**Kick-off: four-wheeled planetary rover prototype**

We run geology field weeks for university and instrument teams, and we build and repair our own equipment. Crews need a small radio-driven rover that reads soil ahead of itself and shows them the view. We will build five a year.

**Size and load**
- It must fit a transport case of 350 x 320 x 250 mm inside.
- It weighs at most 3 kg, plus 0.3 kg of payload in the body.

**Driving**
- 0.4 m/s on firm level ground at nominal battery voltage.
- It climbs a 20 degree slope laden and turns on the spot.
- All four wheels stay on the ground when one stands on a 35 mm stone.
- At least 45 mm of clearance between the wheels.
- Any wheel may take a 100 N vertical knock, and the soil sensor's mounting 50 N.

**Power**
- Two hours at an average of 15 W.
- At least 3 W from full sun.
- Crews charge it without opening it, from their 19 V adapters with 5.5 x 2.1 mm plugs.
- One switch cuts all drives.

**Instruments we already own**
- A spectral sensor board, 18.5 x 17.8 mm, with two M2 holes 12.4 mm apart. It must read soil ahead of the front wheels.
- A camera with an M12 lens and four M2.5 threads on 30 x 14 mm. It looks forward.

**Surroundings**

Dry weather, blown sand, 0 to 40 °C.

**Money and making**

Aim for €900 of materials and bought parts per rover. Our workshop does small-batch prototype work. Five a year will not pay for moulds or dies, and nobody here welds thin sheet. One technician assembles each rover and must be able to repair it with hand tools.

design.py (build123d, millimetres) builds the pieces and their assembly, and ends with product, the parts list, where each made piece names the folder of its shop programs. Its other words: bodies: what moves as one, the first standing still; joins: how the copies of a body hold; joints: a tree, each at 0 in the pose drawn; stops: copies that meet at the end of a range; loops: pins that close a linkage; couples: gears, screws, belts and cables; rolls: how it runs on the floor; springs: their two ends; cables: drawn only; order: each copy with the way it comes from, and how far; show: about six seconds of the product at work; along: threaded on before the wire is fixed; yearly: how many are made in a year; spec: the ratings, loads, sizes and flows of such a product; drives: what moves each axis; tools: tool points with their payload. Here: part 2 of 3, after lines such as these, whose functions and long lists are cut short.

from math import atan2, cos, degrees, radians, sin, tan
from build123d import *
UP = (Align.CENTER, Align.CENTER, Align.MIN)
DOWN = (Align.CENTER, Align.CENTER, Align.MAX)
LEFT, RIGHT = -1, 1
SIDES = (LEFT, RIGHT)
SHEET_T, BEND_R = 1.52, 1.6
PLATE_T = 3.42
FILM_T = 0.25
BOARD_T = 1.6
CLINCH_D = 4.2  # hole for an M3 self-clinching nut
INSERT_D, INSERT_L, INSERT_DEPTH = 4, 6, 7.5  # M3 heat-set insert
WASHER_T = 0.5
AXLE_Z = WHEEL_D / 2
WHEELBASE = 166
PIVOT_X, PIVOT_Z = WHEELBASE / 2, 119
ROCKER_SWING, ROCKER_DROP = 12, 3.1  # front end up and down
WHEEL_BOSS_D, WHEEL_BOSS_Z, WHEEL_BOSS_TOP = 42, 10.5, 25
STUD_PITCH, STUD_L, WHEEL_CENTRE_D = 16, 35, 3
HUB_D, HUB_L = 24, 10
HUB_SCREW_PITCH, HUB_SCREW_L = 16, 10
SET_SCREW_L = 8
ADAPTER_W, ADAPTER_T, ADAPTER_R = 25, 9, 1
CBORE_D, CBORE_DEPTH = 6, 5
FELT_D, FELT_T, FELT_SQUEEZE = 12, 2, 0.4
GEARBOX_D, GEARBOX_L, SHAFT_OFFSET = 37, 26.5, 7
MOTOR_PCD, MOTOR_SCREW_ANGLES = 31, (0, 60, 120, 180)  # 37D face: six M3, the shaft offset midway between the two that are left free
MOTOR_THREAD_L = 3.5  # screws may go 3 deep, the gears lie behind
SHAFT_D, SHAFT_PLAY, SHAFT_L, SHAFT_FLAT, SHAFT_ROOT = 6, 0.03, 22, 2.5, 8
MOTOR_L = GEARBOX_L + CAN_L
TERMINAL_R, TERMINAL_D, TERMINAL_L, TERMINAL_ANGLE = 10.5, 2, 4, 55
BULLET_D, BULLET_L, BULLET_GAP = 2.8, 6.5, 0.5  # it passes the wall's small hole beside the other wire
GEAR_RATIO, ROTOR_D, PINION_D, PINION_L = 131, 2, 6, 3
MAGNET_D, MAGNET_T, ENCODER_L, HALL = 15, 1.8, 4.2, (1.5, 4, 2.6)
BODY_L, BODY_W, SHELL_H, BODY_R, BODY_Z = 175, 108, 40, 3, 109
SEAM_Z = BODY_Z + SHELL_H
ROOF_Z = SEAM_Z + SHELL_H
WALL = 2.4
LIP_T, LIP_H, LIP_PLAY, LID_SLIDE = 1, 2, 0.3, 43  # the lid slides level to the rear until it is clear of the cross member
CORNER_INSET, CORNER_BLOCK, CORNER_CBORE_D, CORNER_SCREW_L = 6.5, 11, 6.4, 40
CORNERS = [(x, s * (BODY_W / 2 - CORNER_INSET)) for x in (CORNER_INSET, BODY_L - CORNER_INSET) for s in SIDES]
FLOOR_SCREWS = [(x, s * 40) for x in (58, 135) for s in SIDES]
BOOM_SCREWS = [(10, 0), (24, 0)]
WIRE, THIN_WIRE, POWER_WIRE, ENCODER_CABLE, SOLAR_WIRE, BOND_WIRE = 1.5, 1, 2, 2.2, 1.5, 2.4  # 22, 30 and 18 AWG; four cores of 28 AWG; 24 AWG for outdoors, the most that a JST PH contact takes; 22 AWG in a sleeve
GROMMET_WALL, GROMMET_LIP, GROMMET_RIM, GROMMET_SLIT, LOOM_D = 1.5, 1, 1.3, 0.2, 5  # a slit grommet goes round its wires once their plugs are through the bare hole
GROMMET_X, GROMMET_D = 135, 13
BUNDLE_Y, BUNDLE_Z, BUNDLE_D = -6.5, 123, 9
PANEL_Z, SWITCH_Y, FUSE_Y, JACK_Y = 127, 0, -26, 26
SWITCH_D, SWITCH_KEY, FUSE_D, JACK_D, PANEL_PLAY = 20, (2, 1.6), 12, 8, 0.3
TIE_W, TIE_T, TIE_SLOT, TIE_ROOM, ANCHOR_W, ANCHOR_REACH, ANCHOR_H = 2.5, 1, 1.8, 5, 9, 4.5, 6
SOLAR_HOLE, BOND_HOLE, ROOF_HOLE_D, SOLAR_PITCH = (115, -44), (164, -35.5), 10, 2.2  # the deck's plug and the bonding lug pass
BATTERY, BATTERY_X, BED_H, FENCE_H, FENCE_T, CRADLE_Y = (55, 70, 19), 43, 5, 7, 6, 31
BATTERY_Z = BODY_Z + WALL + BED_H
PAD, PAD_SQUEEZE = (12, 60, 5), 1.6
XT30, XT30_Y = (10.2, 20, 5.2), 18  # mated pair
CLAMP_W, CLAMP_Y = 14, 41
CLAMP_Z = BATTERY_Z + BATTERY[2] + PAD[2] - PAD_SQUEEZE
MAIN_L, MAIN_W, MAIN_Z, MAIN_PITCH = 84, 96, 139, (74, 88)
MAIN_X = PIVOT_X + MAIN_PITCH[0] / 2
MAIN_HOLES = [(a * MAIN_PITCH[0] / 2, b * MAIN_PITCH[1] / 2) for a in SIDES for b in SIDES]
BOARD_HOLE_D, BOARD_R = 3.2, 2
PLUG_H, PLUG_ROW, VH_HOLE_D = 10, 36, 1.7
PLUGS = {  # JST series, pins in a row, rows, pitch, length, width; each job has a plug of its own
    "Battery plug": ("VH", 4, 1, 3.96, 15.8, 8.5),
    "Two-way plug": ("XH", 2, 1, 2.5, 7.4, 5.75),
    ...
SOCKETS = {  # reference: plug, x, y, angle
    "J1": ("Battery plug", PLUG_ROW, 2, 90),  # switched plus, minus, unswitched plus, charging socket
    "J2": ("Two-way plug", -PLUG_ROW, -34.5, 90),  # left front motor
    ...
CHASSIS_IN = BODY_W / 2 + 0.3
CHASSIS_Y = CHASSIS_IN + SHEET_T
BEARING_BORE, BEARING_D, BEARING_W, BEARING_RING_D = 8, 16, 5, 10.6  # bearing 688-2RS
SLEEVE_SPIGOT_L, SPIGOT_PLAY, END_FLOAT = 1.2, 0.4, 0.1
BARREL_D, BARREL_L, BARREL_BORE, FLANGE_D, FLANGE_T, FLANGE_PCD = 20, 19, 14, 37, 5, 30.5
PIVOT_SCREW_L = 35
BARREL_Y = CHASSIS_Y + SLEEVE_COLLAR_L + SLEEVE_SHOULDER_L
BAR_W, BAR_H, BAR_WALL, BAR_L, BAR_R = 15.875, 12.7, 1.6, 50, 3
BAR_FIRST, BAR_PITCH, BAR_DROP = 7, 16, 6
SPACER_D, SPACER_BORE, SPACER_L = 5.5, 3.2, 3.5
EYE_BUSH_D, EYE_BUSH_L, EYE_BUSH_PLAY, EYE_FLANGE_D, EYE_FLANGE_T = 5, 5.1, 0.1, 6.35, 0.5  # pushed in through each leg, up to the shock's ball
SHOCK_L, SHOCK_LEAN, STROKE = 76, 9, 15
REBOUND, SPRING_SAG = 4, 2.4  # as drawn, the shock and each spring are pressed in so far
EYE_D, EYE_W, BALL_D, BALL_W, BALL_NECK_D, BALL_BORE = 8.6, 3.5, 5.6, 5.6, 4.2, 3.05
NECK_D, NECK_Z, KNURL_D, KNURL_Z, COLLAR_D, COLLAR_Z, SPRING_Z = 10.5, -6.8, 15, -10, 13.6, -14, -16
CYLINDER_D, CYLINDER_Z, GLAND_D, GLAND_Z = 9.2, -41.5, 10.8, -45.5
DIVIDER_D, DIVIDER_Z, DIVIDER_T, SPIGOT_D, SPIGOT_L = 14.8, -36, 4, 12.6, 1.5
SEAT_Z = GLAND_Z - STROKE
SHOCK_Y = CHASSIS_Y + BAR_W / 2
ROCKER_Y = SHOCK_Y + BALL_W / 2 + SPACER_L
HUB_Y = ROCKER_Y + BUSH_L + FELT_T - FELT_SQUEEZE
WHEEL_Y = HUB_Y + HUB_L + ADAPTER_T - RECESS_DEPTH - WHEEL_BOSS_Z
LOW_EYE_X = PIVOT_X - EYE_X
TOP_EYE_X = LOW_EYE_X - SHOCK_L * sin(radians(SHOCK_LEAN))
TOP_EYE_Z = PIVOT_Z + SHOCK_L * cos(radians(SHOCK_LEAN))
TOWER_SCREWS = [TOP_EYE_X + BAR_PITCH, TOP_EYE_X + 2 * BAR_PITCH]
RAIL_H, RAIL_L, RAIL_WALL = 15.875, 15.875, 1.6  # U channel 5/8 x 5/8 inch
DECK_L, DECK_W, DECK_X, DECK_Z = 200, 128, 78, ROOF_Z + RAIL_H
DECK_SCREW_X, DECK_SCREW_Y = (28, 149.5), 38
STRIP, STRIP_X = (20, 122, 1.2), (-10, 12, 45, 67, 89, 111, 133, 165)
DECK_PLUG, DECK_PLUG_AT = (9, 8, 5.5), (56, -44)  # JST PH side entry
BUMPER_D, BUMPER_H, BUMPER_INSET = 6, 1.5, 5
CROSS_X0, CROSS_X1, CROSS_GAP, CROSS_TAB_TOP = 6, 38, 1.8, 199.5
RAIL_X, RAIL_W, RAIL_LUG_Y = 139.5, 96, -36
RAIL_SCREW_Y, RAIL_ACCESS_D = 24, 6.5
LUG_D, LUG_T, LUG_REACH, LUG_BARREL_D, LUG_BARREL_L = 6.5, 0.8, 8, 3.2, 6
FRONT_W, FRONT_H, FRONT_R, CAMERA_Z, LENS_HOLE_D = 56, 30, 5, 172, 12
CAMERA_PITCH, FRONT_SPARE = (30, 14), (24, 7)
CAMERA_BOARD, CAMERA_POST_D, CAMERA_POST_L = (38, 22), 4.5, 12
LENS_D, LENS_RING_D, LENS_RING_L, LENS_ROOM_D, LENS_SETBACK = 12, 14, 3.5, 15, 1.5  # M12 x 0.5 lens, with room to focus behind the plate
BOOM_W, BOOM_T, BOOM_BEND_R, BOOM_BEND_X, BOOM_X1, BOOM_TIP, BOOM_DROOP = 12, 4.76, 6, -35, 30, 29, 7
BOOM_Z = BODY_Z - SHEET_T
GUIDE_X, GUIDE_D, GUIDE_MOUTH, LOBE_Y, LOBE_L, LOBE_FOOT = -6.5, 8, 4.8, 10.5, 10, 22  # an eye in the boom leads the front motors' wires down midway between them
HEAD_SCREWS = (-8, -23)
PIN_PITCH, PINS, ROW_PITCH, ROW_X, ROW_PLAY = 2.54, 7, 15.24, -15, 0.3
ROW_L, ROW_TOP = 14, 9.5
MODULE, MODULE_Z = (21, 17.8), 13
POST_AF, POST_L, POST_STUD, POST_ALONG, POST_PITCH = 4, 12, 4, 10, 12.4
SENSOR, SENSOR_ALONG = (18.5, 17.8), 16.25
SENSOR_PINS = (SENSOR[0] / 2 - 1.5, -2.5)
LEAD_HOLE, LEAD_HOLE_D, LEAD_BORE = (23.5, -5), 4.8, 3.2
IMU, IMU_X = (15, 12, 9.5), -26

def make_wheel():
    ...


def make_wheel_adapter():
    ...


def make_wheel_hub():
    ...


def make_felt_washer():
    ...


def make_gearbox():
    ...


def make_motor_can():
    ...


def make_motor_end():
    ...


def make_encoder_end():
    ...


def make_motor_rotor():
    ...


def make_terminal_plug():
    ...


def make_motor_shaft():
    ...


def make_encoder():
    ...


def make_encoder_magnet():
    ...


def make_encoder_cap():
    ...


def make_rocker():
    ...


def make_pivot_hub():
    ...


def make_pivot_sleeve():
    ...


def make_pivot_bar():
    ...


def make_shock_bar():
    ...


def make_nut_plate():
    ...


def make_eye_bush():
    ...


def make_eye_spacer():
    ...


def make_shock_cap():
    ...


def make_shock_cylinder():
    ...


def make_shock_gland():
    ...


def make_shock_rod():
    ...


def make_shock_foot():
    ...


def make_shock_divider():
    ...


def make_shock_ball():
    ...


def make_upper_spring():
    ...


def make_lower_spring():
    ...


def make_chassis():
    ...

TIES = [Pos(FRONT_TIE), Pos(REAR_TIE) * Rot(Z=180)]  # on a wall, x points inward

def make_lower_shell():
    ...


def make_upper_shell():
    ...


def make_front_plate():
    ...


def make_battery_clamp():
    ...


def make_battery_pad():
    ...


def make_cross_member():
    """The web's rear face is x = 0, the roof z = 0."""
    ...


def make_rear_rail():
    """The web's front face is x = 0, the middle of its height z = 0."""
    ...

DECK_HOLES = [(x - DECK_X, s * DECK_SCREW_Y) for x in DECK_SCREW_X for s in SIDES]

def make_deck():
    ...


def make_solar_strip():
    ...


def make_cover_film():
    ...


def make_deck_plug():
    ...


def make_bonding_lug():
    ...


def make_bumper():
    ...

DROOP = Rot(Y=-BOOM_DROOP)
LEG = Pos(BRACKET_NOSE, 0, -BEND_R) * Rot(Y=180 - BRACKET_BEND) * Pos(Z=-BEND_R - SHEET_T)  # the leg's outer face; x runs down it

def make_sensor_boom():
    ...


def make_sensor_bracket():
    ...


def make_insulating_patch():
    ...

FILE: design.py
def make_sensor_post():
    with BuildPart() as post:
        with BuildSketch():
            RegularPolygon(POST_AF / 2, 6, major_radius=False)
        extrude(amount=-POST_L)
        Cylinder(2 / 2, POST_STUD, align=UP)
        with Locations((0, 0, -POST_L)):
            Cylinder(2 / 2, POST_L / 2, align=UP, mode=Mode.SUBTRACT)
    return post.part


def make_spectral_sensor():
    with BuildPart() as sensor:  # its parts face -z
        with BuildSketch():
            RectangleRounded(*SENSOR, 1)
            with Locations(*[(POST_ALONG - SENSOR_ALONG, s * POST_PITCH / 2) for s in SIDES]):
                Circle(1.1, mode=Mode.SUBTRACT)
        extrude(amount=-BOARD_T)
        with Locations((0, 0, -BOARD_T)):
            with Locations((1.5, 5.5)):
                Box(6, 6, 4, align=DOWN)  # hood over the sensor chip
            with Locations((-5, -2), (-5, 2)):
                Box(4, 1.5, 0.8, align=DOWN)  # lamps
            with Locations((1.5, -3.5)):
                with GridLocations(0, 3.2, 1, 3):
                    Box(1.6, 2, 0.9, align=DOWN)  # regulator and level shifters
            with Locations(SENSOR_PINS):
                with GridLocations(0, PIN_PITCH, 1, 5):
                    Cone(0.3, 0.9, 1.2, align=DOWN)  # soldered pins
    return sensor.part


def make_socket_strip():
    with BuildPart() as strip:
        Box(PINS * PIN_PITCH, PIN_PITCH, ROW_L, align=DOWN)
        with GridLocations(PIN_PITCH, 0, PINS, 1):
            Box(0.7, 0.6, 6, align=DOWN, mode=Mode.SUBTRACT)  # its contacts grip the 0.64 pins
        with GridLocations(PIN_PITCH, PIN_PITCH, PINS - 1, 2):
            Box(0.3, 0.3, ROW_L, align=DOWN, mode=Mode.SUBTRACT)  # seams between the cells
    return strip.part


def make_header_pins():
    with BuildPart() as header:  # z = 0 is the module's underside
        Box((PINS - 1) * PIN_PITCH, 0.64, 0.3, align=DOWN)
        with Locations((0, 0, BOARD_T + 1.2)):
            with GridLocations(PIN_PITCH, 0, PINS, 1):
                Box(0.64, 0.64, MODULE_Z - ROW_TOP + BOARD_T + 7.2, align=DOWN)
    return header.part


def make_sensor_hub():
    with BuildPart() as module:
        with BuildSketch():
            RectangleRounded(*MODULE, 1.5)
            with GridLocations(PIN_PITCH, ROW_PITCH, PINS, 2):
                Circle(0.5, mode=Mode.SUBTRACT)
        extrude(amount=BOARD_T)
        with Locations((-MODULE[0] / 2, 0, BOARD_T)):
            Box(4.3, 6, 2.9, align=(Align.MIN, Align.CENTER, Align.MIN))  # JST SH socket
        with Locations((-MODULE[0] / 2, 0, BOARD_T + 0.7)):
            Box(3, 4.6, 1.6, align=(Align.MIN, Align.CENTER, Align.MIN), mode=Mode.SUBTRACT)
        with BuildSketch(Plane.YZ.offset(MODULE[0] / 2)):
            with Locations((0, BOARD_T + 1.5)):
                SlotOverall(9, 3.2)  # USB-C socket
        extrude(amount=-7)
        Box(7, 7, 1, align=DOWN)  # controller chip
    return module.part


def make_inertial_module():
    with BuildPart() as module:
        Box(*IMU, align=UP)
        with Locations((0, 0, IMU[2])):
            Box(IMU[0] + 1, IMU[1], 1, align=UP)
            with GridLocations(PIN_PITCH, 4 * PIN_PITCH, 6, 2):
                Cone(0.8, 0.3, 2.2, align=UP)
    return module.part


# Electrics

def make_main_board():
    with BuildPart() as board:
        with BuildSketch():
            RectangleRounded(MAIN_L, MAIN_W, BOARD_R)
            with Locations(*MAIN_HOLES):
                Circle(BOARD_HOLE_D / 2, mode=Mode.SUBTRACT)
            _, pins, _, pitch, *_ = PLUGS["Battery plug"]
            with Locations(SOCKETS["J1"][1:3]):
                with GridLocations(0, pitch, 1, pins):
                    Circle(VH_HOLE_D / 2, mode=Mode.SUBTRACT)
        extrude(amount=BOARD_T)
    return board.part


def make_plug(name):
    _, pins, _, pitch, length, width = PLUGS[name]
    with BuildPart() as plug:  # a keyed plug in its socket
        Box(length, width, PLUG_H - 3, align=UP)
        Box(length - 1.6, width - 1.6, PLUG_H, align=UP)
        with Locations((0, -width / 2, 3)):
            with GridLocations((pins - 1) * pitch, 0, 2, 1):
                Box(1, 1.6, PLUG_H, align=UP, mode=Mode.SUBTRACT)
    return plug.part


def make_battery():
    with BuildPart() as battery:
        Box(*BATTERY, align=UP)
        fillet(battery.edges().filter_by(Axis.Y), 4)
    return battery.part


def make_battery_connector():
    with BuildPart() as pair:
        Box(*XT30, align=UP)
        chamfer(pair.edges().filter_by(Axis.Y).group_by(Axis.X)[0], 1.2)  # key
    return pair.part


def make_cable_tie():
    with BuildPart() as tie:  # round its anchor's bar and the wires
        length = ANCHOR_REACH + TIE_ROOM - TIE_SLOT
        with BuildSketch():
            with Locations((TIE_SLOT + length / 2, 0)):
                RectangleRounded(length + 2 * TIE_T, ANCHOR_W + 2 * TIE_T, TIE_T)
                Rectangle(length, ANCHOR_W, mode=Mode.SUBTRACT)
        extrude(amount=TIE_W / 2, both=True)
        with Locations((ANCHOR_REACH + TIE_ROOM / 2, ANCHOR_W / 2)):
            Box(4, 3.5, 4, align=(Align.CENTER, Align.MIN, Align.CENTER))
    return tie.part


def make_camera():
    with BuildPart() as camera:  # z = 0 is the tips of its posts
        with GridLocations(*CAMERA_PITCH, 2, 2):
            Cylinder(CAMERA_POST_D / 2, CAMERA_POST_L, align=DOWN)
            Cylinder(2.5 / 2, CAMERA_POST_L / 2, align=DOWN, mode=Mode.SUBTRACT)
        with Locations((0, 0, -CAMERA_POST_L)):
            Box(*CAMERA_BOARD, BOARD_T, align=DOWN)
        with Locations((0, 0, -CAMERA_POST_L - BOARD_T)):
            Box(14, 4.5, 6, align=DOWN)  # six-way plug
    return camera.part


def make_camera_lens():
    front = WALL - LENS_SETBACK
    with BuildPart() as lens:
        with Locations((0, 0, -CAMERA_POST_L)):
            Box(16, 16, 5, align=UP)
            Cylinder(LENS_D / 2, CAMERA_POST_L + front, align=UP)
        with Locations((0, 0, front)):
            Cylinder(LENS_RING_D / 2, LENS_RING_L, align=DOWN)
            Cone(2.5, LENS_D / 2 - 1, 1.5, align=DOWN, mode=Mode.SUBTRACT)
    return lens.part


def make_kill_switch():
    with BuildPart() as switch:
        Cylinder(SWITCH_D / 2, 11, align=DOWN)
        Cylinder(SWITCH_D / 2 + 1.5, 2, align=UP)
        with Locations((0, -SWITCH_D / 2)):
            Box(*SWITCH_KEY, 4, align=DOWN)
        with BuildSketch(Plane.YZ):
            Polygon((-7, 2), (7, 2), (7, 5), (-7, 3), align=None)
        extrude(amount=5, both=True)
        with BuildSketch(Plane.XZ):  # barbs behind the wall
            Polygon((-10.7, -WALL), (-9.7, -7), (9.7, -7), (10.7, -WALL), align=None)
        extrude(amount=2, both=True)
        with GridLocations(0, 7, 1, 2):
            Box(4.8, 0.8, 17, align=DOWN)
    return switch.part


def make_fuse_holder():
    with BuildPart() as holder:  # for a 5 x 20 fuse
        Cylinder(7.5, 3, align=UP)
        Cylinder(5.5, 8, align=UP)
        Cylinder(FUSE_D / 2, 11, align=DOWN)
        Cylinder(4.5, 22, align=DOWN)
        with GridLocations(6, 0, 2, 1):
            Box(0.6, 2.8, 27, align=DOWN)
    return holder.part


def make_charging_socket():
    with BuildPart() as socket:
        Cylinder(5, 2, align=UP)
        Cylinder(JACK_D / 2, 8, align=DOWN)
        Cylinder(3.25, 13, align=DOWN)
        with Locations((0, 0, 2)):
            Cylinder(2.8, 9, align=DOWN, mode=Mode.SUBTRACT)
            Cylinder(1, 9, align=DOWN)
    return socket.part


def make_grommet(d, groove, bore, pitch=0, slit=True):
    """For a hole d in a wall as thick as groove; a skin across its top grips the wires, in two bores if there is a pitch."""
    with BuildPart() as grommet:
        Cylinder(d / 2, groove, align=UP)
        with Locations((0, 0, -GROMMET_LIP), (0, 0, groove)):
            Cylinder(d / 2 + GROMMET_RIM, GROMMET_LIP, align=UP)
        with GridLocations(0, pitch, 1, 2 if pitch else 1):
            Hole(bore / 2)
        with Locations((0, 0, groove)):
            Cylinder(d / 2 - GROMMET_WALL, groove + GROMMET_LIP, align=DOWN, mode=Mode.SUBTRACT)
        if slit:
            with Locations((0, -pitch / 2, -GROMMET_LIP)):
                Box(GROMMET_SLIT, d, groove + 2 * GROMMET_LIP, align=(Align.CENTER, Align.MIN, Align.MIN), mode=Mode.SUBTRACT)
    return grommet.part


# Standard parts

def make_ring(outside, bore, length):
    with BuildPart() as ring:
        Cylinder(outside / 2, length, align=UP)
        Hole(bore / 2)
    return ring.part


def make_screw(head, d, length):
    across, high, key = {("cap", 3): (5.5, 3, 2.5), ("button", 3): (5.7, 1.65, 2), ("button", 5): (9.5, 2.75, 3),
                         ("pan", 2): (4, 1.6, 0), ("pan", 2.5): (5, 2.1, 0), ("pan", 3): (5.6, 2.4, 0)}[head, d]
    with BuildPart() as screw:
        Cylinder(across / 2, high, align=UP)
        fillet(screw.edges().group_by(Axis.Z)[-1], high * {"cap": 0.1, "button": 0.85, "pan": 0.55}[head])
        Cylinder(d / 2, length, align=DOWN)
        with BuildSketch(Plane.XY.offset(high)):
            if key:
                RegularPolygon(key / 2, 6, major_radius=False)
            else:
                with PolarLocations(0, 2, angular_range=180):
                    Rectangle(d, d / 5)
        extrude(amount=-0.6 * high, mode=Mode.SUBTRACT)
    return screw.part


def make_stud():
    with BuildPart() as stud:
        Cylinder(3 / 2, STUD_L, align=DOWN)
        chamfer(stud.edges().group_by(Axis.Z)[0], 0.35)
    return stud.part


def make_set_screw():
    with BuildPart() as screw:
        Cylinder(4 / 2, SET_SCREW_L, align=DOWN)
        chamfer(screw.edges().group_by(Axis.Z)[0], 0.45)
        with BuildSketch():
            RegularPolygon(1, 6, major_radius=False)
        extrude(amount=-3, mode=Mode.SUBTRACT)
    return screw.part


def make_nut(d, flats, high, collar=0):
    with BuildPart() as nut:
        with BuildSketch():
            RegularPolygon(flats / 2, 6, major_radius=False)
        extrude(amount=high)
        if collar:
            Cylinder(flats / 2 - 0.2, high + collar, align=UP)
        Hole(d / 2)
    return nut.part


def make_clinch_nut():
    with BuildPart() as nut:
        Cylinder(6.3 / 2, 1.5, align=UP)
        Cylinder(CLINCH_D / 2, 0.9, align=DOWN)
        Hole(3 / 2)
    return nut.part


def make_insert():
    with BuildPart() as insert:
        Cylinder(INSERT_D / 2, INSERT_L, align=DOWN)
        Hole(3 / 2)
    return insert.part


# Places

def across(side, x, y, z):
    """On that side at distance y from the middle, with z pointing outward and y up."""
    return Plane((x, side * y, z), x_dir=(-side, 0, 0), z_dir=(0, side, 0)).location


def facing(way, x, y, z):
    """On a cross wall, with z pointing to the front (-1) or the rear (1) and y up."""
    return Plane((x, y, z), x_dir=(0, way, 0), z_dir=(way, 0, 0)).location


FLIP = Rot(X=180)
WHEELS = [(LEFT, 0, 59), (LEFT, WHEELBASE, 6), (RIGHT, 0, 0), (RIGHT, WHEELBASE, 45)]  # side, x, angle of a spoke
WHEEL_NAMES = ["left front wheel", "left rear wheel", "right front wheel", "right rear wheel"]
SIDE_NAMES = ["left", "right"]
MOTORS = [across(s, x, ROCKER_Y, AXLE_Z) for s, x, _ in WHEELS]
CANS = [m * Pos(0, SHAFT_OFFSET, -MOTOR_L) * Rot(Z=TERMINAL_ANGLE) for m in MOTORS]
HUBS = [across(s, x, HUB_Y, AXLE_Z) * Rot(Z=a) for s, x, a in WHEELS]
SHOCKS = [Pos(TOP_EYE_X, s * SHOCK_Y, TOP_EYE_Z) * Rot(Y=-SHOCK_LEAN) for s in SIDES]
HEAD = Pos(BOOM_BEND_X, 0, BOOM_Z) * DROOP
SQUARE = GridLocations(STUD_PITCH, STUD_PITCH, 2, 2).local_locations
DECK_TOP = DECK_Z + BOARD_T
FILM_Z = DECK_TOP + STRIP[2]
RAIL_Z = ROOF_Z + RAIL_H / 2
LUG = facing(1, RAIL_X + RAIL_WALL, RAIL_LUG_Y, RAIL_Z) * Rot(Z=180)
LOWER_INSERTS = ([(x, y, SEAM_Z) for x, y in CORNERS] + [(MAIN_X + x, y, MAIN_Z) for x, y in MAIN_HOLES] + [(BATTERY_X, s * CLAMP_Y, CLAMP_Z) for s in SIDES])
RAIL_INSERTS = [(DECK_SCREW_X[1], s * RAIL_SCREW_Y, ROOF_Z) for s in SIDES]


def socket_place(ref):
    _, x, y, angle = SOCKETS[ref]
    return Pos(MAIN_X + x, y, MAIN_Z + BOARD_T) * Rot(Z=angle)


def sockets_of(name):
    return [socket_place(ref) for ref, (plug, *_) in SOCKETS.items() if plug == name]


if __name__ == "__main__":
    wheel, adapter, hub, felt = make_wheel(), make_wheel_adapter(), make_wheel_hub(), make_felt_washer()
    gearbox, can, motor_end, shaft = make_gearbox(), make_motor_can(), make_motor_end(), make_motor_shaft()
    encoder_end, rotor, encoder, magnet, encoder_cap = make_encoder_end(), make_motor_rotor(), make_encoder(), make_encoder_magnet(), make_encoder_cap()
    bullet, nut_plate, eye_bush = make_terminal_plug(), make_nut_plate(), make_eye_bush()
    rocker, pivot_hub, sleeve, shock_bar, spacer = make_rocker(), make_pivot_hub(), make_pivot_sleeve(), make_shock_bar(), make_eye_spacer()
    inner_ring, outer_ring = make_ring(BEARING_RING_D, BEARING_BORE, BEARING_W), make_ring(BEARING_D, BEARING_RING_D + 0.1, BEARING_W)
    cap, cylinder, gland, rod, foot = make_shock_cap(), make_shock_cylinder(), make_shock_gland(), make_shock_rod(), make_shock_foot()
    divider, ball, top_spring, main_spring = make_shock_divider(), make_shock_ball(), make_upper_spring(), make_lower_spring()
    strip, bumper, post, socket_strip, pins = make_solar_strip(), make_bumper(), make_sensor_post(), make_socket_strip(), make_header_pins()
    plug_2, plug_4 = make_plug("Two-way plug"), make_plug("Four-way plug")
    m3x6, m3x8, m3x10, m3x16 = (make_screw("button", 3, length) for length in (6, 8, 10, 16))
    hub_screw, corner_screw, stud = make_screw("cap", 3, HUB_SCREW_L), make_screw("cap", 3, CORNER_SCREW_L), make_stud()
    eye_bolt, camera_screw, sensor_screw = make_screw("pan", 3, 25), make_screw("pan", 2.5, 8), make_screw("pan", 2, 6)
    pivot_screw, set_screw = make_screw("button", 5, PIVOT_SCREW_L), make_set_screw()
    nut, lock_nut, post_nut = make_nut(3, 5.5, 2.4), make_nut(3, 5.5, 2.4, 1.6), make_nut(2, 4, 1.6)
    clinch, insert, tie = make_clinch_nut(), make_insert(), make_cable_tie()
    washer, pivot_washer = make_ring(7, 3.2, WASHER_T), make_ring(10, 5.3, 1)
    bearings = [across(s, PIVOT_X, BARREL_Y + d, PIVOT_Z) for s in SIDES for d in (0, BARREL_L - BEARING_W)]
    floor = BODY_Z + WALL

    assembly = Compound(children=[
        Pos(Z=BODY_Z) * make_chassis(),  # Chassis-1
        Pos(Z=BODY_Z) * make_lower_shell(),  # Lower shell-1
        Pos(Z=SEAM_Z) * make_upper_shell(),  # Upper shell-1
        *[Pos(p) * insert for p in LOWER_INSERTS + RAIL_INSERTS],  # Insert
        *[Pos(x, y, ROOF_Z - CBORE_DEPTH) * corner_screw for x, y in CORNERS],  # Corner screw
        *[Pos(x, y, floor) * washer for x, y in FLOOR_SCREWS + BOOM_SCREWS],  # Washer
        *[Pos(x, y, floor + WASHER_T) * m3x10 for x, y in FLOOR_SCREWS],  # Floor screw
        *[Pos(x, y, floor + WASHER_T) * m3x8 for x, y in BOOM_SCREWS],  # Boom screw
        *[Pos(x, y, BOOM_Z) * FLIP * lock_nut for x, y in FLOOR_SCREWS],  # Floor nut
        Pos(GROMMET_X, 0, BOOM_Z) * make_grommet(GROMMET_D, SHEET_T + WALL, LOOM_D),  # Grommet-1
        Pos(*SOLAR_HOLE, ROOF_Z - WALL) * make_grommet(ROOF_HOLE_D, WALL, SOLAR_WIRE, SOLAR_PITCH),  # Solar grommet-1
        Pos(*BOND_HOLE, ROOF_Z - WALL) * make_grommet(ROOF_HOLE_D, WALL, BOND_WIRE),  # Bond grommet-1
        facing(1, BODY_L, SWITCH_Y, PANEL_Z) * make_kill_switch(),  # Kill switch-1
        facing(1, BODY_L, FUSE_Y, PANEL_Z) * make_fuse_holder(),  # Fuse holder-1
        facing(-1, BODY_L - WALL, FUSE_Y, PANEL_Z) * make_nut(FUSE_D, 18, 6),  # Fuse nut-1
        facing(1, BODY_L, JACK_Y, PANEL_Z) * make_charging_socket(),  # Charging socket-1
        facing(-1, BODY_L - WALL, JACK_Y, PANEL_Z) * make_nut(JACK_D, 13, 4),  # Socket nut-1
        Pos(BATTERY_X, 0, BATTERY_Z) * make_battery(),  # Battery-1
        Pos(BATTERY_X, 0, CLAMP_Z - PAD[2]) * make_battery_pad(),  # Battery pad-1
        Pos(BATTERY_X, 0, CLAMP_Z) * make_battery_clamp(),  # Battery clamp-1
        *[Pos(BATTERY_X, s * CLAMP_Y, CLAMP_Z + SHEET_T) * m3x6 for s in SIDES],  # Clamp screw
        Pos(BATTERY_X, XT30_Y, CLAMP_Z + SHEET_T) * make_battery_connector(),  # Battery connector-1
        *[p * tie for p in TIES],  # Cable tie
        Pos(MAIN_X, 0, MAIN_Z) * make_main_board(),  # Main board-1
        *[Pos(MAIN_X + x, y, MAIN_Z + BOARD_T) * m3x6 for x, y in MAIN_HOLES],  # Board screw
        socket_place("J1") * make_plug("Battery plug"),  # Battery plug-1
        *[p * plug_2 for p in sockets_of("Two-way plug")],  # Two-way plug
        socket_place("J6") * make_plug("Lid plug"),  # Lid plug-1
        socket_place("J7") * make_plug("Thermistor plug"),  # Thermistor plug-1
        *[p * plug_4 for p in sockets_of("Four-way plug")],  # Four-way plug
        socket_place("J10") * make_plug("Head plug"),  # Head plug-1
        socket_place("J11") * make_plug("Six-way plug"),  # Six-way plug-1
        facing(-1, 0, 0, CAMERA_Z) * make_front_plate(),  # Front plate-1
        facing(-1, WALL, 0, CAMERA_Z) * make_camera(),  # Camera-1
        facing(-1, WALL, 0, CAMERA_Z) * make_camera_lens(),  # Camera lens-1
        *[facing(-1, -SHEET_T, 0, CAMERA_Z) * p * camera_screw for p in GridLocations(*CAMERA_PITCH, 2, 2)],  # Camera screw

        Pos(CROSS_X1, 0, ROOF_Z) * make_cross_member(),  # Cross member-1
        Pos(RAIL_X, 0, RAIL_Z) * make_rear_rail(),  # Rear rail-1
        *[Pos(x, s * DECK_SCREW_Y, DECK_Z - wall) * FLIP * clinch for x, wall in zip(DECK_SCREW_X, (SHEET_T, RAIL_WALL)) for s in SIDES],  # Clinch nut
        *[Pos(x, y, z + RAIL_WALL) * m3x6 for x, y, z in RAIL_INSERTS],  # Rail screw
        LUG * make_bonding_lug(),  # Bonding lug-1
        facing(-1, RAIL_X, RAIL_LUG_Y, RAIL_Z) * m3x6,  # Lug screw-1
        LUG * Pos(Z=LUG_T) * nut,  # Lug nut-1
        Pos(DECK_X, 0, DECK_Z) * make_deck(),  # Deck-1
        *[Pos(x, 0, DECK_TOP) * strip for x in STRIP_X],  # Solar strip
        Pos(*DECK_PLUG_AT, DECK_Z) * make_deck_plug(),  # Deck plug-1
        Pos(DECK_X, 0, FILM_Z) * make_cover_film(),  # Cover film-1
        *[Pos(DECK_X + a * (DECK_L / 2 - BUMPER_INSET), b * (DECK_W / 2 - BUMPER_INSET), FILM_Z + FILM_T) * FLIP * bumper for a, b in ((-1, 1), (1, -1), (1, 1))],  # Bumper
        *[Pos(DECK_X + x, y, DECK_TOP) * m3x6 for x, y in DECK_HOLES],  # Deck screw

        Pos(BOOM_BEND_X, 0, BOOM_Z) * make_sensor_boom(),  # Sensor boom-1
        Pos(GUIDE_X, 0, BOOM_Z - BOOM_T) * make_grommet(GUIDE_D, BOOM_T, LOOM_D),  # Boom grommet-1
        HEAD * make_sensor_bracket(),  # Sensor bracket-1
        *[HEAD * Pos(x, 0, SHEET_T) * m3x6 for x in HEAD_SCREWS],  # Bracket screw
        HEAD * LEG * Pos(Z=-FILM_T) * make_insulating_patch(),  # Insulating patch-1
        HEAD * LEG * Pos(*LEAD_HOLE, -FILM_T) * make_grommet(LEAD_HOLE_D, FILM_T + SHEET_T, LEAD_BORE, slit=False),  # Lead grommet-1
        *[HEAD * LEG * Pos(POST_ALONG, s * POST_PITCH / 2) * post for s in SIDES],  # Sensor post
        *[HEAD * LEG * Pos(POST_ALONG, s * POST_PITCH / 2, SHEET_T) * post_nut for s in SIDES],  # Post nut
        HEAD * LEG * Pos(SENSOR_ALONG, 0, -POST_L) * make_spectral_sensor(),  # Spectral sensor-1
        *[HEAD * LEG * Pos(POST_ALONG, s * POST_PITCH / 2, -POST_L - BOARD_T) * FLIP * sensor_screw for s in SIDES],  # Sensor screw
        *[HEAD * Pos(ROW_X, s * ROW_PITCH / 2, ROW_TOP) * socket_strip for s in SIDES],  # Socket strip
        HEAD * Pos(ROW_X, 0, MODULE_Z) * make_sensor_hub(),  # Sensor hub-1
        *[HEAD * Pos(ROW_X, s * ROW_PITCH / 2, MODULE_Z) * pins for s in SIDES],  # Header pins
        Pos(IMU_X, 0, BOOM_Z) * make_inertial_module(),  # Inertial module-1

        across(RIGHT, PIVOT_X, 0, PIVOT_Z) * make_pivot_bar(),  # Pivot bar-1
        *[across(s, PIVOT_X, CHASSIS_Y, PIVOT_Z) * sleeve for s in SIDES],  # Pivot sleeve
        *[p * inner_ring for p in bearings],  # Bearing inner ring
        *[p * outer_ring for p in bearings],  # Bearing outer ring
        *[across(s, PIVOT_X, BARREL_Y + BARREL_L + END_FLOAT, PIVOT_Z) * pivot_washer for s in SIDES],  # Pivot washer

        *[across(s, PIVOT_X, BARREL_Y + BARREL_L + END_FLOAT + 1, PIVOT_Z) * pivot_screw for s in SIDES],  # Pivot screw
        *[across(s, PIVOT_X, BARREL_Y, PIVOT_Z) * pivot_hub for s in SIDES],  # Pivot hub
        *[across(s, PIVOT_X, ROCKER_Y, PIVOT_Z) * rocker for s in SIDES],  # Rocker
        *[across(s, PIVOT_X, ROCKER_Y + PLATE_T, PIVOT_Z) * p * m3x8 for s in SIDES for p in PolarLocations(FLANGE_PCD / 2, 4, 45)],  # Flange screw

        *[Pos(TOP_EYE_X - BAR_FIRST, s * SHOCK_Y, TOP_EYE_Z + BAR_DROP) * FLIP * shock_bar for s in SIDES],  # Shock bar
        *[across(s, sum(TOWER_SCREWS) / 2, CHASSIS_Y + BAR_WALL, TOP_EYE_Z) * nut_plate for s in SIDES],  # Nut plate
        *[across(s, x, CHASSIS_IN - SHEET_T, TOP_EYE_Z) * FLIP * m3x10 for s in SIDES for x in TOWER_SCREWS],  # Tower screw
        *[p * cap for p in SHOCKS],  # Shock cap
        *[p * cylinder for p in SHOCKS],  # Shock cylinder
        *[p * gland for p in SHOCKS],  # Shock gland
        *[p * rod for p in SHOCKS],  # Shock rod
        *[p * foot for p in SHOCKS],  # Shock foot
        *[p * divider for p in SHOCKS],  # Shock divider
        *[p * Pos(Z=DIVIDER_Z) * top_spring for p in SHOCKS],  # Upper spring
        *[p * Pos(Z=SEAT_Z - SPIGOT_L) * main_spring for p in SHOCKS],  # Lower spring
        *[across(s, x, SHOCK_Y, z) * ball for s in SIDES for x, z in ((TOP_EYE_X, TOP_EYE_Z), (LOW_EYE_X, PIVOT_Z))],  # Shock ball
        *[across(s, TOP_EYE_X, SHOCK_Y, TOP_EYE_Z) * Rot(X=a) * Pos(Z=-BAR_W / 2) * eye_bush for s in SIDES for a in (0, 180)],  # Eye bush
        *[across(s, LOW_EYE_X, ROCKER_Y - SPACER_L, PIVOT_Z) * spacer for s in SIDES],  # Eye spacer
        *[across(s, TOP_EYE_X, CHASSIS_Y - EYE_FLANGE_T, TOP_EYE_Z) * FLIP * eye_bolt for s in SIDES],  # Upper eye bolt
        *[across(s, TOP_EYE_X, CHASSIS_Y + BAR_W + EYE_FLANGE_T, TOP_EYE_Z) * nut for s in SIDES],  # Upper eye nut
        *[across(s, LOW_EYE_X, ROCKER_Y + PLATE_T, PIVOT_Z) * m3x16 for s in SIDES],  # Lower eye bolt
        *[across(s, LOW_EYE_X, SHOCK_Y - BALL_W / 2, PIVOT_Z) * FLIP * nut for s in SIDES],  # Lower eye nut

        *[p * gearbox for p in MOTORS],  # Gearbox
        *[p * can for p in CANS],  # Motor can
        *[p * motor_end for p in CANS[2:]],  # Motor end
        *[p * Pos(s * TERMINAL_R, 0, -BULLET_GAP) * bullet for p in CANS[2:] for s in SIDES],  # Terminal plug
        *[p * encoder_end for p in CANS[:2]],  # Encoder end
        *[p * rotor for p in CANS[:2]],  # Motor rotor
        *[p * encoder for p in CANS[:2]],  # Encoder
        *[p * Pos(Z=-ENCODER_L) * magnet for p in CANS[:2]],  # Encoder magnet
        *[p * encoder_cap for p in CANS[:2]],  # Encoder cap
        *[p * Pos(0, SHAFT_OFFSET, PLATE_T) * Rot(Z=a) * Pos(X=MOTOR_PCD / 2) * m3x6 for p in MOTORS for a in MOTOR_SCREW_ANGLES],  # Motor screw
        *[p * Pos(Z=ROCKER_Y - HUB_Y) * shaft for p in HUBS],  # Motor shaft
        *[p * Pos(Z=-FELT_T) * felt for p in HUBS],  # Felt washer
        *[p * hub for p in HUBS],  # Wheel hub
        *[p * Pos(0, SHAFT_FLAT + SET_SCREW_L, HUB_L / 2) * Rot(X=-90) * set_screw for p in HUBS],  # Set screw
        *[p * Pos(Z=HUB_L) * adapter for p in HUBS],  # Wheel adapter
        *[p * Pos(s * HUB_SCREW_PITCH / 2, 0, HUB_L + ADAPTER_T - CBORE_DEPTH) * hub_screw for p in HUBS for s in SIDES],  # Hub screw
        *[p * q * Pos(Z=HUB_L) * FLIP * stud for p in HUBS for q in SQUARE],  # Wheel stud
        *[p * Pos(Z=WHEEL_Y - HUB_Y) * wheel for p in HUBS],  # Wheel
        *[p * q * Pos(Z=WHEEL_Y - HUB_Y + WHEEL_BOSS_TOP) * nut for p in HUBS for q in SQUARE],  # Wheel nut
    ])


def named(piece, count, first=1):
    return [f"{piece}-{k}" for k in range(first, first + count)]


def share(piece, each, k):
    """The copies of a piece that belong to side or wheel k."""
    return named(piece, each, each * k + 1)


def made(piece, material, finish, **more):
    return {piece: {"folder": piece.lower().replace(" ", "_"), "material": material, "finish": finish, **more}}


def bought(name, *pieces, **more):
    return {piece: {"bought": name, **more} for piece in pieces}


def thread(d, pitch, start, end, male=False):
    return {"male": male, "d": d, "pitch": pitch, "from": list(start), "to": list(end)}


def put(copies, way, travel=40, **more):
    return {"put": [copies] if isinstance(copies, str) else copies, "from": list(way), "travel": travel, **more}


def group(name, first, *steps):
    return {"group": name, "steps": [{"put": [first] if isinstance(first, str) else first}, *steps]}


def at(place, x=0, y=0, z=0):
    return (place * Pos(x, y, z)).position


def along(place, x=0, y=0, z=1):
    return at(place, x, y, z) - place.position


BENDING_ALU, HARD_ALU = "aluminium 5052-H32", "aluminium 6061-T6"
MOTOR = f"DC gear motor 37D, 12 V, 2.2 ohm, gearbox {GEAR_RATIO}:1, 76 rpm, 1 N m continuous, 6 mm D shaft; the left ones sold with rear shaft and Hall encoder, 3.3 V, 64 counts a turn"
# The body stands nose-heavy by 0.12 N m, which is 0.8 N on each shock: it rests within 0.7 mm of where it is drawn, and at full rebound each spring is still pressed 0.4 mm
SHOCK = f"hobby coil-over oil shock {SHOCK_L + REBOUND} mm, {STROKE + REBOUND} mm stroke, two springs of 0.385 N/mm, each {SPRING_SAG} mm longer free than fitted"
BEARING = f"ball bearing 688-2RS, {BEARING_BORE} x {BEARING_D} x {BEARING_W}, greased and sealed on both sides"
CAMERA = "SPI camera module 3.3 V 0.5 W with M12 lens and M2.5 posts"
SENSOR_HUB = "QT Py microcontroller module 5 V 0.3 W with pin headers"
RED = "#c4202a paint"
PLUG_AMPS = {"VH": 10, "XH": 3, "PH": 2, "PHD": 3}
BOARD_PLUGS = [copy for name in PLUGS for copy in named(name, len(sockets_of(name)))]
ABOVE, BELOW, FRONT, REAR = (0, 0, 1), (0, 0, -1), (-1, 0, 0), (1, 0, 0)
SHOCK_AXIS = along(SHOCKS[0])

pieces = {
    **made("Wheel", "PA12", "#242022 plastic"),
    **made("Wheel adapter", HARD_ALU, "aluminium", threads=[thread(3, 0.5, at(q), at(q, z=ADAPTER_T)) for q in SQUARE]),
    **made("Wheel hub", HARD_ALU, "aluminium"),
    **made("Felt washer", "felt", "dark grey felt"),
    **made("Encoder cap", "PETG", "#c4c0bc plastic"),
    **made("Rocker", HARD_ALU, "aluminium"),
    **made("Pivot hub", HARD_ALU, "aluminium"),
    **made("Pivot sleeve", "stainless steel 303", "stainless steel"),
    **made("Pivot bar", HARD_ALU, "aluminium"),
    **made("Shock bar", "aluminium 6063-T6", "#d9a878 anodised aluminium"),
    **made("Nut plate", BENDING_ALU, "aluminium"),
    **made("Eye bush", "brass C360", "brass"),
    **made("Eye spacer", "brass C360", "brass"),
    **made("Chassis", BENDING_ALU, "aluminium"),
    **made("Lower shell", "PETG", "#f6f2f0 plastic"),
    **made("Upper shell", "PETG", "#f6f2f0 plastic"),
    **made("Front plate", BENDING_ALU, "aluminium"),
    **made("Battery clamp", BENDING_ALU, "aluminium"),
    **made("Battery pad", "foam", "black foam"),
    **made("Cross member", BENDING_ALU, "aluminium"),
    **made("Rear rail", "aluminium 6063-T6", "aluminium"),
    **made("Deck", "FR4", "#17482f plastic"),
    **made("Cover film", "PET", "clear", flexible=True),
    **made("Sensor boom", BENDING_ALU, "aluminium"),
    **made("Sensor bracket", BENDING_ALU, "aluminium"),
    **made("Insulating patch", "PET", "#c87c10 plastic"),
    **made("Main board", "FR4", "#17482f plastic"),

    **bought(MOTOR, "Gearbox", material="steel", finish="#b8b4b0 paint", grams=105, threads=[
        thread(3, 0.5, at(p, z=0) + (0, SHAFT_OFFSET, 0), at(p, z=-MOTOR_THREAD_L) + (0, SHAFT_OFFSET, 0)) for p in PolarLocations(MOTOR_PCD / 2, 6, MOTOR_SCREW_ANGLES[0])]),
    **bought(MOTOR, "Motor can", material="steel", finish="zinc steel", grams=78),
    **bought(MOTOR, "Motor end", "Encoder end", material="PA6", finish="#38302e plastic", grams=7),
    **bought(MOTOR, "Motor shaft", material="steel", finish="steel", grams=7),
    **bought(MOTOR, "Motor rotor", material="steel", finish="steel", grams=1.7),
    **bought(MOTOR, "Encoder", material="FR4", finish="green plastic", grams=3),
    **bought(MOTOR, "Encoder magnet", material="PA6", finish="black plastic", grams=1.2),
    **bought("2 mm bullet socket in a heat-shrink sleeve, 10 A", "Terminal plug", material="brass C260", finish="black plastic", grams=0.2),
    **bought(SHOCK, "Shock cap", "Shock foot", material=HARD_ALU, finish=RED, grams=3),
    **bought(SHOCK, "Shock gland", "Shock divider", material=HARD_ALU, finish=RED, grams=1),
    **bought(SHOCK, "Shock cylinder", material=HARD_ALU, finish="black paint", grams=3),
    **bought(SHOCK, "Shock rod", material="stainless steel 420", finish="chrome", grams=2),
    **bought(SHOCK, "Shock ball", material="brass C360", finish="brass", grams=0.5),
    **bought(SHOCK, "Upper spring", "Lower spring", material="spring steel", finish="black paint", grams=0.7),
    **bought(BEARING, "Bearing inner ring", material="bearing steel 100Cr6", finish="steel", grams=1.4),
    **bought(BEARING, "Bearing outer ring", material="bearing steel 100Cr6", finish="steel", grams=2.4),
    **bought("Li-ion pack 3S1P 18650, 11.1 V 3.4 Ah 10 A, with balancing protection board and 10 k thermistor lead", "Battery", material="PVC", finish="blue plastic", grams=165),
    **bought("solar cell strip 122 x 20, 18 V 25 mA", "Solar strip", material="glass", finish="#23204a plastic", grams=6),
    **bought(CAMERA, "Camera", material="FR4", finish="green plastic", grams=9, threads=[
        thread(2.5, 0.45, at(p), at(p, z=-CAMERA_POST_L / 2)) for p in GridLocations(*CAMERA_PITCH, 2, 2)]),
    **bought(CAMERA, "Camera lens", material="PC", finish="black plastic", grams=4),
    **bought("AS7343 spectral sensor module 3.3 V 0.1 W", "Spectral sensor", material="FR4", finish="#1c1a1c plastic", grams=2),
    **bought(SENSOR_HUB, "Sensor hub", material="FR4", finish="#b89868 plastic", grams=2.5),
    **bought(SENSOR_HUB, "Header pins", material="brass C260", finish="chrome", grams=0.4),
    **bought("socket strip 1 x 7, 2.54 mm, with crimp contacts", "Socket strip", material="PBT-GF30", finish="black plastic", grams=0.8),
    **bought("six-axis inertial module 3.3 V 0.02 W, cased", "Inertial module", material="ABS", finish="#2c3868 plastic", grams=3),
    **bought("nylon standoff M2 x 12, male-female", "Sensor post", material="PA6", finish="black plastic", grams=0.2, threads=[
        thread(2, 0.4, (0, 0, 0), (0, 0, POST_STUD), male=True), thread(2, 0.4, (0, 0, -POST_L), (0, 0, -POST_L / 2))]),
    **bought("round snap-in rocker switch 20 mm, 10 A", "Kill switch", material="PA6", finish="black plastic", grams=5),
    **bought("panel fuse holder M12 x 1 with slow fuse 5 x 20, 6.3 A", "Fuse holder", material="PA6", finish="black plastic", grams=7, threads=[
        thread(FUSE_D, 1, (0, 0, 0), (0, 0, -11), male=True)]),
    **bought("JACK 5.5x2.1", "Charging socket"),
    **bought("XT30 plug and socket, 15 A", "Battery connector", material="PA6", finish="yellow plastic", grams=2),
    **bought("cable tie 100 x 2.5", "Cable tie", material="PA6", finish="black plastic", grams=0.2, flexible=True),
    **{name: {"bought": f"JST {series} {pins * rows}-way socket and plug, {PLUG_AMPS[series]} A", "material": "PA6", "finish": "white plastic", "grams": round(length * width / 100, 1)}
       for name, (series, pins, rows, _, length, width) in PLUGS.items()},
    **bought("JST PH 2-way side-entry socket and plug, 2 A", "Deck plug", material="PA6", finish="#8c8484 plastic", grams=0.4),
    **bought("flag ring terminal M3", "Bonding lug", material="copper", finish="zinc steel", grams=0.5),
    **bought("slit rubber grommet 5 x 13, groove 4", "Grommet", material="rubber EPDM", finish="black rubber", grams=1),
    **bought("slit rubber grommet 5 x 8, groove 4.8", "Boom grommet", material="rubber EPDM", finish="black rubber", grams=0.3),
    **bought(f"slit sealing grommet for two {SOLAR_WIRE} mm wires, hole 10, groove 2.4", "Solar grommet", material="rubber EPDM", finish="black rubber", grams=0.5),
    **bought("slit sealing grommet for one 2.4 mm wire, hole 10, groove 2.4", "Bond grommet", material="rubber EPDM", finish="black rubber", grams=0.5),
    **bought("rubber grommet 3.2 x 4.8, groove 1.8", "Lead grommet", material="rubber", finish="black rubber", grams=0.1),
    **bought("FOOT 6x1.5", "Bumper", finish="#e8dce0 plastic"),
    **bought("ISO7380 M3x6", "Clamp screw", "Board screw", "Rail screw", "Lug screw", "Deck screw", "Bracket screw", "Motor screw", finish="stainless steel"),
    **bought("ISO7380 M3x8", "Boom screw", "Flange screw", finish="stainless steel"),
    **bought("ISO7380 M3x10", "Floor screw", "Tower screw", finish="stainless steel"),
    **bought("ISO7380 M3x16", "Lower eye bolt", finish="stainless steel"),
    **bought(f"ISO7380 M5x{PIVOT_SCREW_L}", "Pivot screw", finish="stainless steel"),
    **bought(f"ISO4762 M3x{HUB_SCREW_L}", "Hub screw", finish="stainless steel"),
    **bought(f"ROD M3x{STUD_L}", "Wheel stud", finish="stainless steel"),
    **bought(f"ISO4762 M3x{CORNER_SCREW_L}", "Corner screw", finish="stainless steel"),
    **bought("ISO7045 M3x25", "Upper eye bolt", finish="stainless steel"),
    **bought("ISO7045 M2.5x8", "Camera screw", finish="stainless steel"),
    **bought("ISO7045 M2x6", "Sensor screw", finish="stainless steel"),
    **bought(f"ISO4026 M4x{SET_SCREW_L}", "Set screw"),
    **bought("ISO4032 M3", "Wheel nut", "Lug nut", "Upper eye nut", "Lower eye nut", finish="stainless steel"),
    **bought("ISO10511 M3", "Floor nut", finish="stainless steel"),
    **bought("ISO4032 M2", "Post nut", finish="stainless steel"),
    **bought("ISO4035 M12x1", "Fuse nut"),
    **bought("ISO4035 M8x1", "Socket nut"),
    **bought("ISO7089 M3", "Washer"),
    **bought("ISO7089 M5", "Pivot washer"),
    **bought("CLINCH M3", "Clinch nut"),
    **bought(f"INSERT M3x{INSERT_L}", "Insert"),
}

bodies = {}
joints, loops, stops, springs, drives, couples = [], [], [], [], [], []
# Set screws, wheel nuts, and screws and plain nuts on metal go in with removable threadlocker; it is not listed as a join
joins = [
    *[[c, "Lower shell-1", "press"] for c in named("Insert", 10)],  # melted in by their knurls
    *[[c, "Upper shell-1", "press"] for c in named("Insert", 2, 11)],  # likewise
    *[[c, "Cross member-1", "press"] for c in named("Clinch nut", 2)],
    *[[c, "Rear rail-1", "press"] for c in named("Clinch nut", 2, 3)],
    *[[c, "Lower shell-1", "tie"] for c in named("Cable tie", 2)],  # drawn tight through its anchor
    *[[c, "Main board-1", "solder"] for c in BOARD_PLUGS],  # only the sockets are; each is one piece with its plug
    *[[c, "Deck-1", "solder"] for c in [*named("Solar strip", 8), "Deck plug-1"]],
    *[["Cover film-1", c, "glue"] for c in named("Solar strip", 8) + named("Bumper", 3)],
    *[[c, "Sensor bracket-1", "glue"] for c in ["Insulating patch-1", *named("Socket strip", 2)]],
    *[[f"Header pins-{k}", f"Socket strip-{k}", "press"] for k in (1, 2)],  # plugged into spring contacts
    *[[f"Terminal plug-{k + 1}", f"Motor end-{k // 2 + 1}", "press"] for k in range(4)],  # likewise
    *[[f"Encoder-{k}", f"Encoder end-{k}", "solder"] for k in (1, 2)],
    *[[f"Nut plate-{k}", f"Shock bar-{k}", "glue"] for k in (1, 2)],  # tacked in, so that it waits for its screws
    *[[f"Encoder cap-{k}", f"Motor can-{k}", "glue"] for k in (1, 2)],  # silicone, which peels off
    *[[f"Bearing outer ring-{k + 1}", f"Pivot hub-{k // 2 + 1}", "press"] for k in range(4)],
    *[[f"Wheel stud-{k + 1}", f"Wheel adapter-{k // 4 + 1}", "glue"] for k in range(16)],  # threadlocker
    *[[c, "Sensor hub-1", "solder"] for c in named("Header pins", 2)],
    ["Camera lens-1", "Camera-1", "glue"],  # the module is sold with its lens holder screwed on
    ["Inertial module-1", "Sensor boom-1", "glue"],  # mounting tape
    ["Battery connector-1", "Battery clamp-1", "glue"],  # mounting tape under the harness's half only
    ["Battery pad-1", "Battery clamp-1", "glue"],
    ["Kill switch-1", "Lower shell-1", "snap"],
]
# Both rockers swing freely on the body and stand on the floor; here the left one is taken as the fixed one
for k, (side, name) in enumerate(zip(SIDES, SIDE_NAMES)):
    n = k + 1
    bodies[f"{name} rocker"] = [
        f"Rocker-{n}", f"Pivot hub-{n}", *share("Bearing outer ring", 2, k), *share("Flange screw", 4, k), *share("Gearbox", 2, k), *share("Motor can", 2, k),
        *share("Motor screw", 8, k), f"Shock ball-{2 * n}", f"Eye spacer-{n}", f"Lower eye bolt-{n}", f"Lower eye nut-{n}",
        *(named("Encoder end", 2) + named("Encoder", 2) + named("Encoder cap", 2) if side == LEFT else named("Motor end", 2) + named("Terminal plug", 4))]
    bodies[f"{name} shock"] = [f"Shock cap-{n}", f"Shock cylinder-{n}", f"Shock gland-{n}", f"Upper spring-{n}", f"Lower spring-{n}"]
    bodies[f"{name} shock rod"] = [f"Shock rod-{n}", f"Shock foot-{n}"]
    bodies[f"{name} divider"] = [f"Shock divider-{n}"]
    joints += [
        {"name": f"{name} rocker", "type": "hinge", **({"on": "left rocker", "moves": "frame"} if side == LEFT else {"on": "frame", "moves": "right rocker"}),
         "at": [PIVOT_X, side * ROCKER_Y, PIVOT_Z], "axis": [0, side, 0], "range": [-ROCKER_DROP, ROCKER_SWING]},
        {"name": f"{name} shock eye", "type": "hinge", "on": "frame", "moves": f"{name} shock", "at": at(SHOCKS[k]), "axis": [0, 1, 0]},
        {"name": f"{name} stroke", "type": "slide", "on": f"{name} shock", "moves": f"{name} shock rod", "at": at(SHOCKS[k], z=GLAND_Z), "axis": SHOCK_AXIS, "range": [-REBOUND, STROKE]},
        {"name": f"{name} divider", "type": "slide", "on": f"{name} shock", "moves": f"{name} divider", "at": at(SHOCKS[k], z=DIVIDER_Z), "axis": SHOCK_AXIS, "range": [-REBOUND / 2, STROKE / 2]}]
    loops.append({"between": [f"{name} shock rod", f"{name} rocker"], "at": at(SHOCKS[k], z=-SHOCK_L), "axis": [0, 1, 0]})
    stops += [{"joint": f"{name} rocker", "at": -ROCKER_DROP, "between": [f"Shock rod-{n}", f"Shock gland-{n}"]},
              {"joint": f"{name} rocker", "at": ROCKER_SWING, "between": [f"Shock foot-{n}", f"Shock gland-{n}"]}]
    springs += [{"copy": f"Upper spring-{n}", "from": [f"{name} shock", at(SHOCKS[k], z=SPRING_Z)], "to": [f"{name} divider", at(SHOCKS[k], z=DIVIDER_Z)]},
                {"copy": f"Lower spring-{n}", "from": [f"{name} divider", at(SHOCKS[k], z=DIVIDER_Z - DIVIDER_T)], "to": [f"{name} shock rod", at(SHOCKS[k], z=SEAT_Z - SPIGOT_L)]}]
for k, ((side, x, _), name) in enumerate(zip(WHEELS, WHEEL_NAMES)):
    n = k + 1
    bodies[name] = [f"Wheel-{n}", f"Motor shaft-{n}", f"Felt washer-{n}", f"Wheel hub-{n}", f"Set screw-{n}", f"Wheel adapter-{n}",
                    *share("Hub screw", 2, k), *share("Wheel stud", 4, k), *share("Wheel nut", 4, k)]
    joints.append({"name": name, "type": "hinge", "on": f"{SIDE_NAMES[k // 2]} rocker", "moves": name, "at": [x, side * ROCKER_Y, AXLE_Z], "axis": [0, -1, 0]})
    drives.append({"joint": name, "by": [f"Gearbox-{n}", f"Motor shaft-{n}"], "rated": 0.5, "peak": 1.2, "speed": 420})  # 0.8 A, the bridge's limit of 1.64 A, unloaded on 11.1 V
    if side == LEFT:
        rotor_name = name.replace("wheel", "rotor")
        bodies[rotor_name] = [f"Motor rotor-{n}", f"Encoder magnet-{n}"]
        joints.append({"name": rotor_name, "type": "hinge", "on": "left rocker", "moves": rotor_name, "at": at(CANS[k]), "axis": [0, -1, 0]})
        couples.append({"follows": rotor_name, "drive": name, "ratio": GEAR_RATIO, "between": [f"Motor rotor-{n}", f"Motor shaft-{n}"], "unit": True})


def rocker_steps(k):
    """One rocker, built aside with its bearings, gearmotors and hubs, then bolted to the chassis."""
    n, out, inward = k + 1, (0, SIDES[k], 0), (0, -SIDES[k], 0)
    bearing = lambda j: [f"Bearing outer ring-{j}", f"Bearing inner ring-{j}"]
    aside = [group(f"pivot {n}", f"Pivot hub-{n}", put(bearing(2 * n - 1), inward, 15), put(bearing(2 * n), out, 15), put(f"Pivot sleeve-{n}", inward, 30))]
    steps = [put(f"@pivot {n}", inward), put(share("Flange screw", 4, k), out, 15)]
    for w in (2 * k, 2 * k + 1):
        m = w + 1
        motor = [f"Gearbox-{m}", f"Motor can-{m}", f"Motor shaft-{m}"]
        if SIDES[k] == LEFT:
            aside.append(group(f"motor {m}", motor + [f"{p}-{m}" for p in ("Encoder end", "Motor rotor", "Encoder", "Encoder magnet")], put(f"Encoder cap-{m}", inward, 45)))
        else:
            aside.append(group(f"motor {m}", motor + [f"Motor end-{m - 2}"]))
        aside.append(group(f"adapter {m}", f"Wheel adapter-{m}", put(share("Wheel stud", 4, w), out)))
        steps += [put(f"@motor {m}", inward), put(share("Motor screw", 4, w), out, 15), put(f"Felt washer-{m}", out, 25),
                  put(f"Wheel hub-{m}", out, 25), put(f"Set screw-{m}", along(HUBS[w], 0, 1, 0), 15),
                  put(f"@adapter {m}", out, 15), put(share("Hub screw", 2, w), out)]  # the shaft centres the adapter before its screws go in
    return [*aside, group(f"rocker {n}", f"Rocker-{n}", *steps), put(f"@rocker {n}", out, 130), put(f"Pivot washer-{n}", out, 15), put(f"Pivot screw-{n}", out, 45)]


def shock_steps(k):
    n, out, inward = k + 1, (0, SIDES[k], 0), (0, -SIDES[k], 0)
    shock = [f"{p}-{n}" for p in ("Shock cap", "Shock cylinder", "Shock gland", "Shock rod", "Shock foot", "Shock divider", "Upper spring", "Lower spring")]
    return [group(f"bar {n}", f"Shock bar-{n}", put(f"Nut plate-{n}", BELOW, 15)), put(f"@bar {n}", out, 20), put(share("Tower screw", 2, k), inward, 15),
            put(shock + share("Shock ball", 2, k), FRONT, 60), put(f"Eye bush-{2 * n - 1}", inward, 10), put(f"Eye bush-{2 * n}", out, 10), put(f"Eye spacer-{n}", FRONT, 30),
            put(f"Upper eye bolt-{n}", inward, 30), put(f"Upper eye nut-{n}", out, 15),
            put(f"Lower eye nut-{n}", FRONT, 30), put(f"Lower eye bolt-{n}", out, 20)]


HEAD_UP, LEG_OUT = along(HEAD), along(HEAD * LEG, z=-1)
order = [
    {"put": ["Chassis-1"]},
    group("lower body", "Lower shell-1", put(named("Insert", 10), ABOVE, 25), put("Pivot bar-1", (0, 1, 0), 115), put("Kill switch-1", REAR, 25),
          put("Fuse holder-1", REAR, 35), put("Fuse nut-1", FRONT, 25), put("Charging socket-1", REAR, 20), put("Socket nut-1", FRONT, 15)),
    put("@lower body", ABOVE, 100),
    put(named("Washer", 6), ABOVE, 45), put(named("Floor screw", 4), ABOVE, 50), put(named("Floor nut", 4), BELOW, 10),
    group("sensor head", "Sensor bracket-1", put("Insulating patch-1", LEG_OUT, 10), put("Lead grommet-1", LEG_OUT, 10), put(named("Sensor post", 2), LEG_OUT, 15), put(named("Post nut", 2), -LEG_OUT, 3),
          put("Spectral sensor-1", LEG_OUT, 15), put(named("Sensor screw", 2), LEG_OUT, 15), put("Sensor boom-1", REAR, 50), put(named("Bracket screw", 2), HEAD_UP, 15),
          put(named("Socket strip", 2), HEAD_UP, 20),
          put(["Sensor hub-1", *named("Header pins", 2)], HEAD_UP, 20), put("Inertial module-1", ABOVE, 20)),
    put("@sensor head", FRONT, 50), put(named("Boom screw", 2), ABOVE, 50),
    *rocker_steps(0), *rocker_steps(1), put(named("Terminal plug", 4), (0, -1, 0), 4), put("Boom grommet-1", ABOVE, 10), put("Grommet-1", BELOW, 15),
    group("controller", "Main board-1", put(BOARD_PLUGS, ABOVE, 15)),
    put("@controller", ABOVE, 70), put(named("Board screw", 4), ABOVE, 20),
    put("Battery-1", ABOVE, 90),
    group("battery clamp", "Battery clamp-1", put("Battery pad-1", BELOW, 10)), put("@battery clamp", ABOVE, 70), put(named("Clamp screw", 2), ABOVE, 20),
    put("Battery connector-1", ABOVE, 20), *[{"put": [c], "in_place": "tied"} for c in named("Cable tie", 2)],
    group("cross member", "Cross member-1", put(named("Clinch nut", 2), BELOW, 20)), put("@cross member", ABOVE, 25),
    *shock_steps(0), *shock_steps(1),
    group("rail", "Rear rail-1", put(named("Clinch nut", 2, 3), BELOW, 20),
          put("Lug screw-1", FRONT, 15), put("Bonding lug-1", REAR, 20), put("Lug nut-1", REAR, 20)),
    group("upper body", "Upper shell-1", put(named("Insert", 2, 11), ABOVE, 15), put(["Camera-1", "Camera lens-1"], REAR, 30), put("Front plate-1", FRONT, 15),
          put(named("Camera screw", 4), FRONT, 15), put("@rail", ABOVE, 15), put(named("Rail screw", 2), ABOVE, 25), put(["Solar grommet-1", "Bond grommet-1"], ABOVE, 10)),
    {"put": ["@upper body"], "path": [[LID_SLIDE, 0, 0], [0, 0, 70]]}, put(named("Corner screw", 4), ABOVE, 55),
    *[step for k, (side, _, _) in enumerate(WHEELS) for step in (put(f"Wheel-{k + 1}", (0, side, 0), 45), put(share("Wheel nut", 4, k), (0, side, 0), 40))],
    group("deck", "Deck-1", put("Deck plug-1", BELOW, 10), put(named("Solar strip", 8), ABOVE, 10), put("Cover film-1", ABOVE, 10), put(named("Bumper", 3), ABOVE, 10)),
    put("@deck", ABOVE, 30), put(named("Deck screw", 4), ABOVE, 15),
]


def copies_in(steps):
    return [copy for step in steps for copy in (copies_in(step["steps"]) if "group" in step else step["put"]) if not copy.startswith("@")]


bodies["frame"] = [copy for copy in copies_in(order) if not any(copy in others for others in bodies.values())]


def lead(d, colour, *points):
    """A cable through (body, point) or (body, point, direction); without a direction it runs from the point before to the one after."""
    spots = [Vector(p[1]) for p in points]
    ways = [Vector(p[2]) if len(p) > 2 else (spots[k] - spots[k - 1]).normalized() + (spots[k + 1] - spots[k]).normalized() for k, p in enumerate(points)]
    return {"d": d, "finish": f"{colour} plastic", "through": [[p[0], spot, way.normalized()] for p, spot, way in zip(points, spots, ways)]}


def into(ref, pin, rise=9):
    """The last two points of a wire that comes down into that pin of a plug on the main board."""
    _, pins, rows, pitch, *_ = PLUGS[SOCKETS[ref][0]]
    column, row = divmod(pin - 1, rows) if rows > 1 else (pin - 1, 0)
    place = socket_place(ref) * Pos((column - (pins - 1) / 2) * pitch, ((rows - 1) / 2 - row) * pitch, PLUG_H)
    side = Vector(SOCKETS[ref][1], 0, 0).normalized() * rise
    return [(F, place.position + side + (0, 0, rise), -side), (F, place.position, BELOW)]


def from_motor(motor, k):
    """The first point of a motor's lead: soldered under the cap on the left, in its bullet socket on the right."""
    side = WHEELS[motor][0]
    tip = at(CANS[motor], (1, -1)[k] * TERMINAL_R, 0, -TERMINAL_L if side == LEFT else -BULLET_GAP - BULLET_L)
    return (L if side == LEFT else R, tip, (0, -side, 0))


def from_encoder(motor):
    """The first points of an encoder's cable: from its board, beside the motor's tag, toward the cap's hole."""
    return [(L, at(CANS[motor], TERMINAL_R, -(TERMINAL_D + ENCODER_CABLE) / 2, -z), TO_RIGHT) for z in (BOARD_T, TERMINAL_L)]


def through_guide(dx, y):
    return [(F, (GUIDE_X + dx, y, z), ABOVE) for z in (BOOM_Z - BOOM_T - 3, BOOM_Z + 2)]


def through_tie(k, across, inward):
    return [(F, at(TIES[k], ANCHOR_REACH + TIE_ROOM / 2 + inward, across, z), ABOVE) for z in (-TIE_W, TIE_W / 2)]


def over_battery(column, row):
    """Up through the front tie, and over the battery below the lid's lip; each wire has its column and row in the bundle."""
    across, z = column * LAY, 144 + row * LAY
    return [*through_tie(0, across, -row * LAY), (F, (18, BUNDLE_Y + across, z), REAR), (F, (50, BUNDLE_Y + across, z), REAR)]


def through_front(y, z):
    return [(F, (-1, y, z), REAR), (F, (3, y, z), REAR)]


def through_slot(column, row):
    return [*through_front(BUNDLE_Y + column * 1.4 * LAY, BUNDLE_Z + row * 1.3 * LAY), *over_battery(column, row)]


def through_floor(dx, y):
    return [(F, (GROMMET_X + dx, y, 103), ABOVE), (F, (GROMMET_X + dx, y, 115), ABOVE)]


def up_the_back(y):
    return [(F, (148, y, 130), REAR), (F, (156, y, 130), REAR), (F, (165.5, y, 141), ABOVE), (F, (165.5, y, 150), ABOVE)]
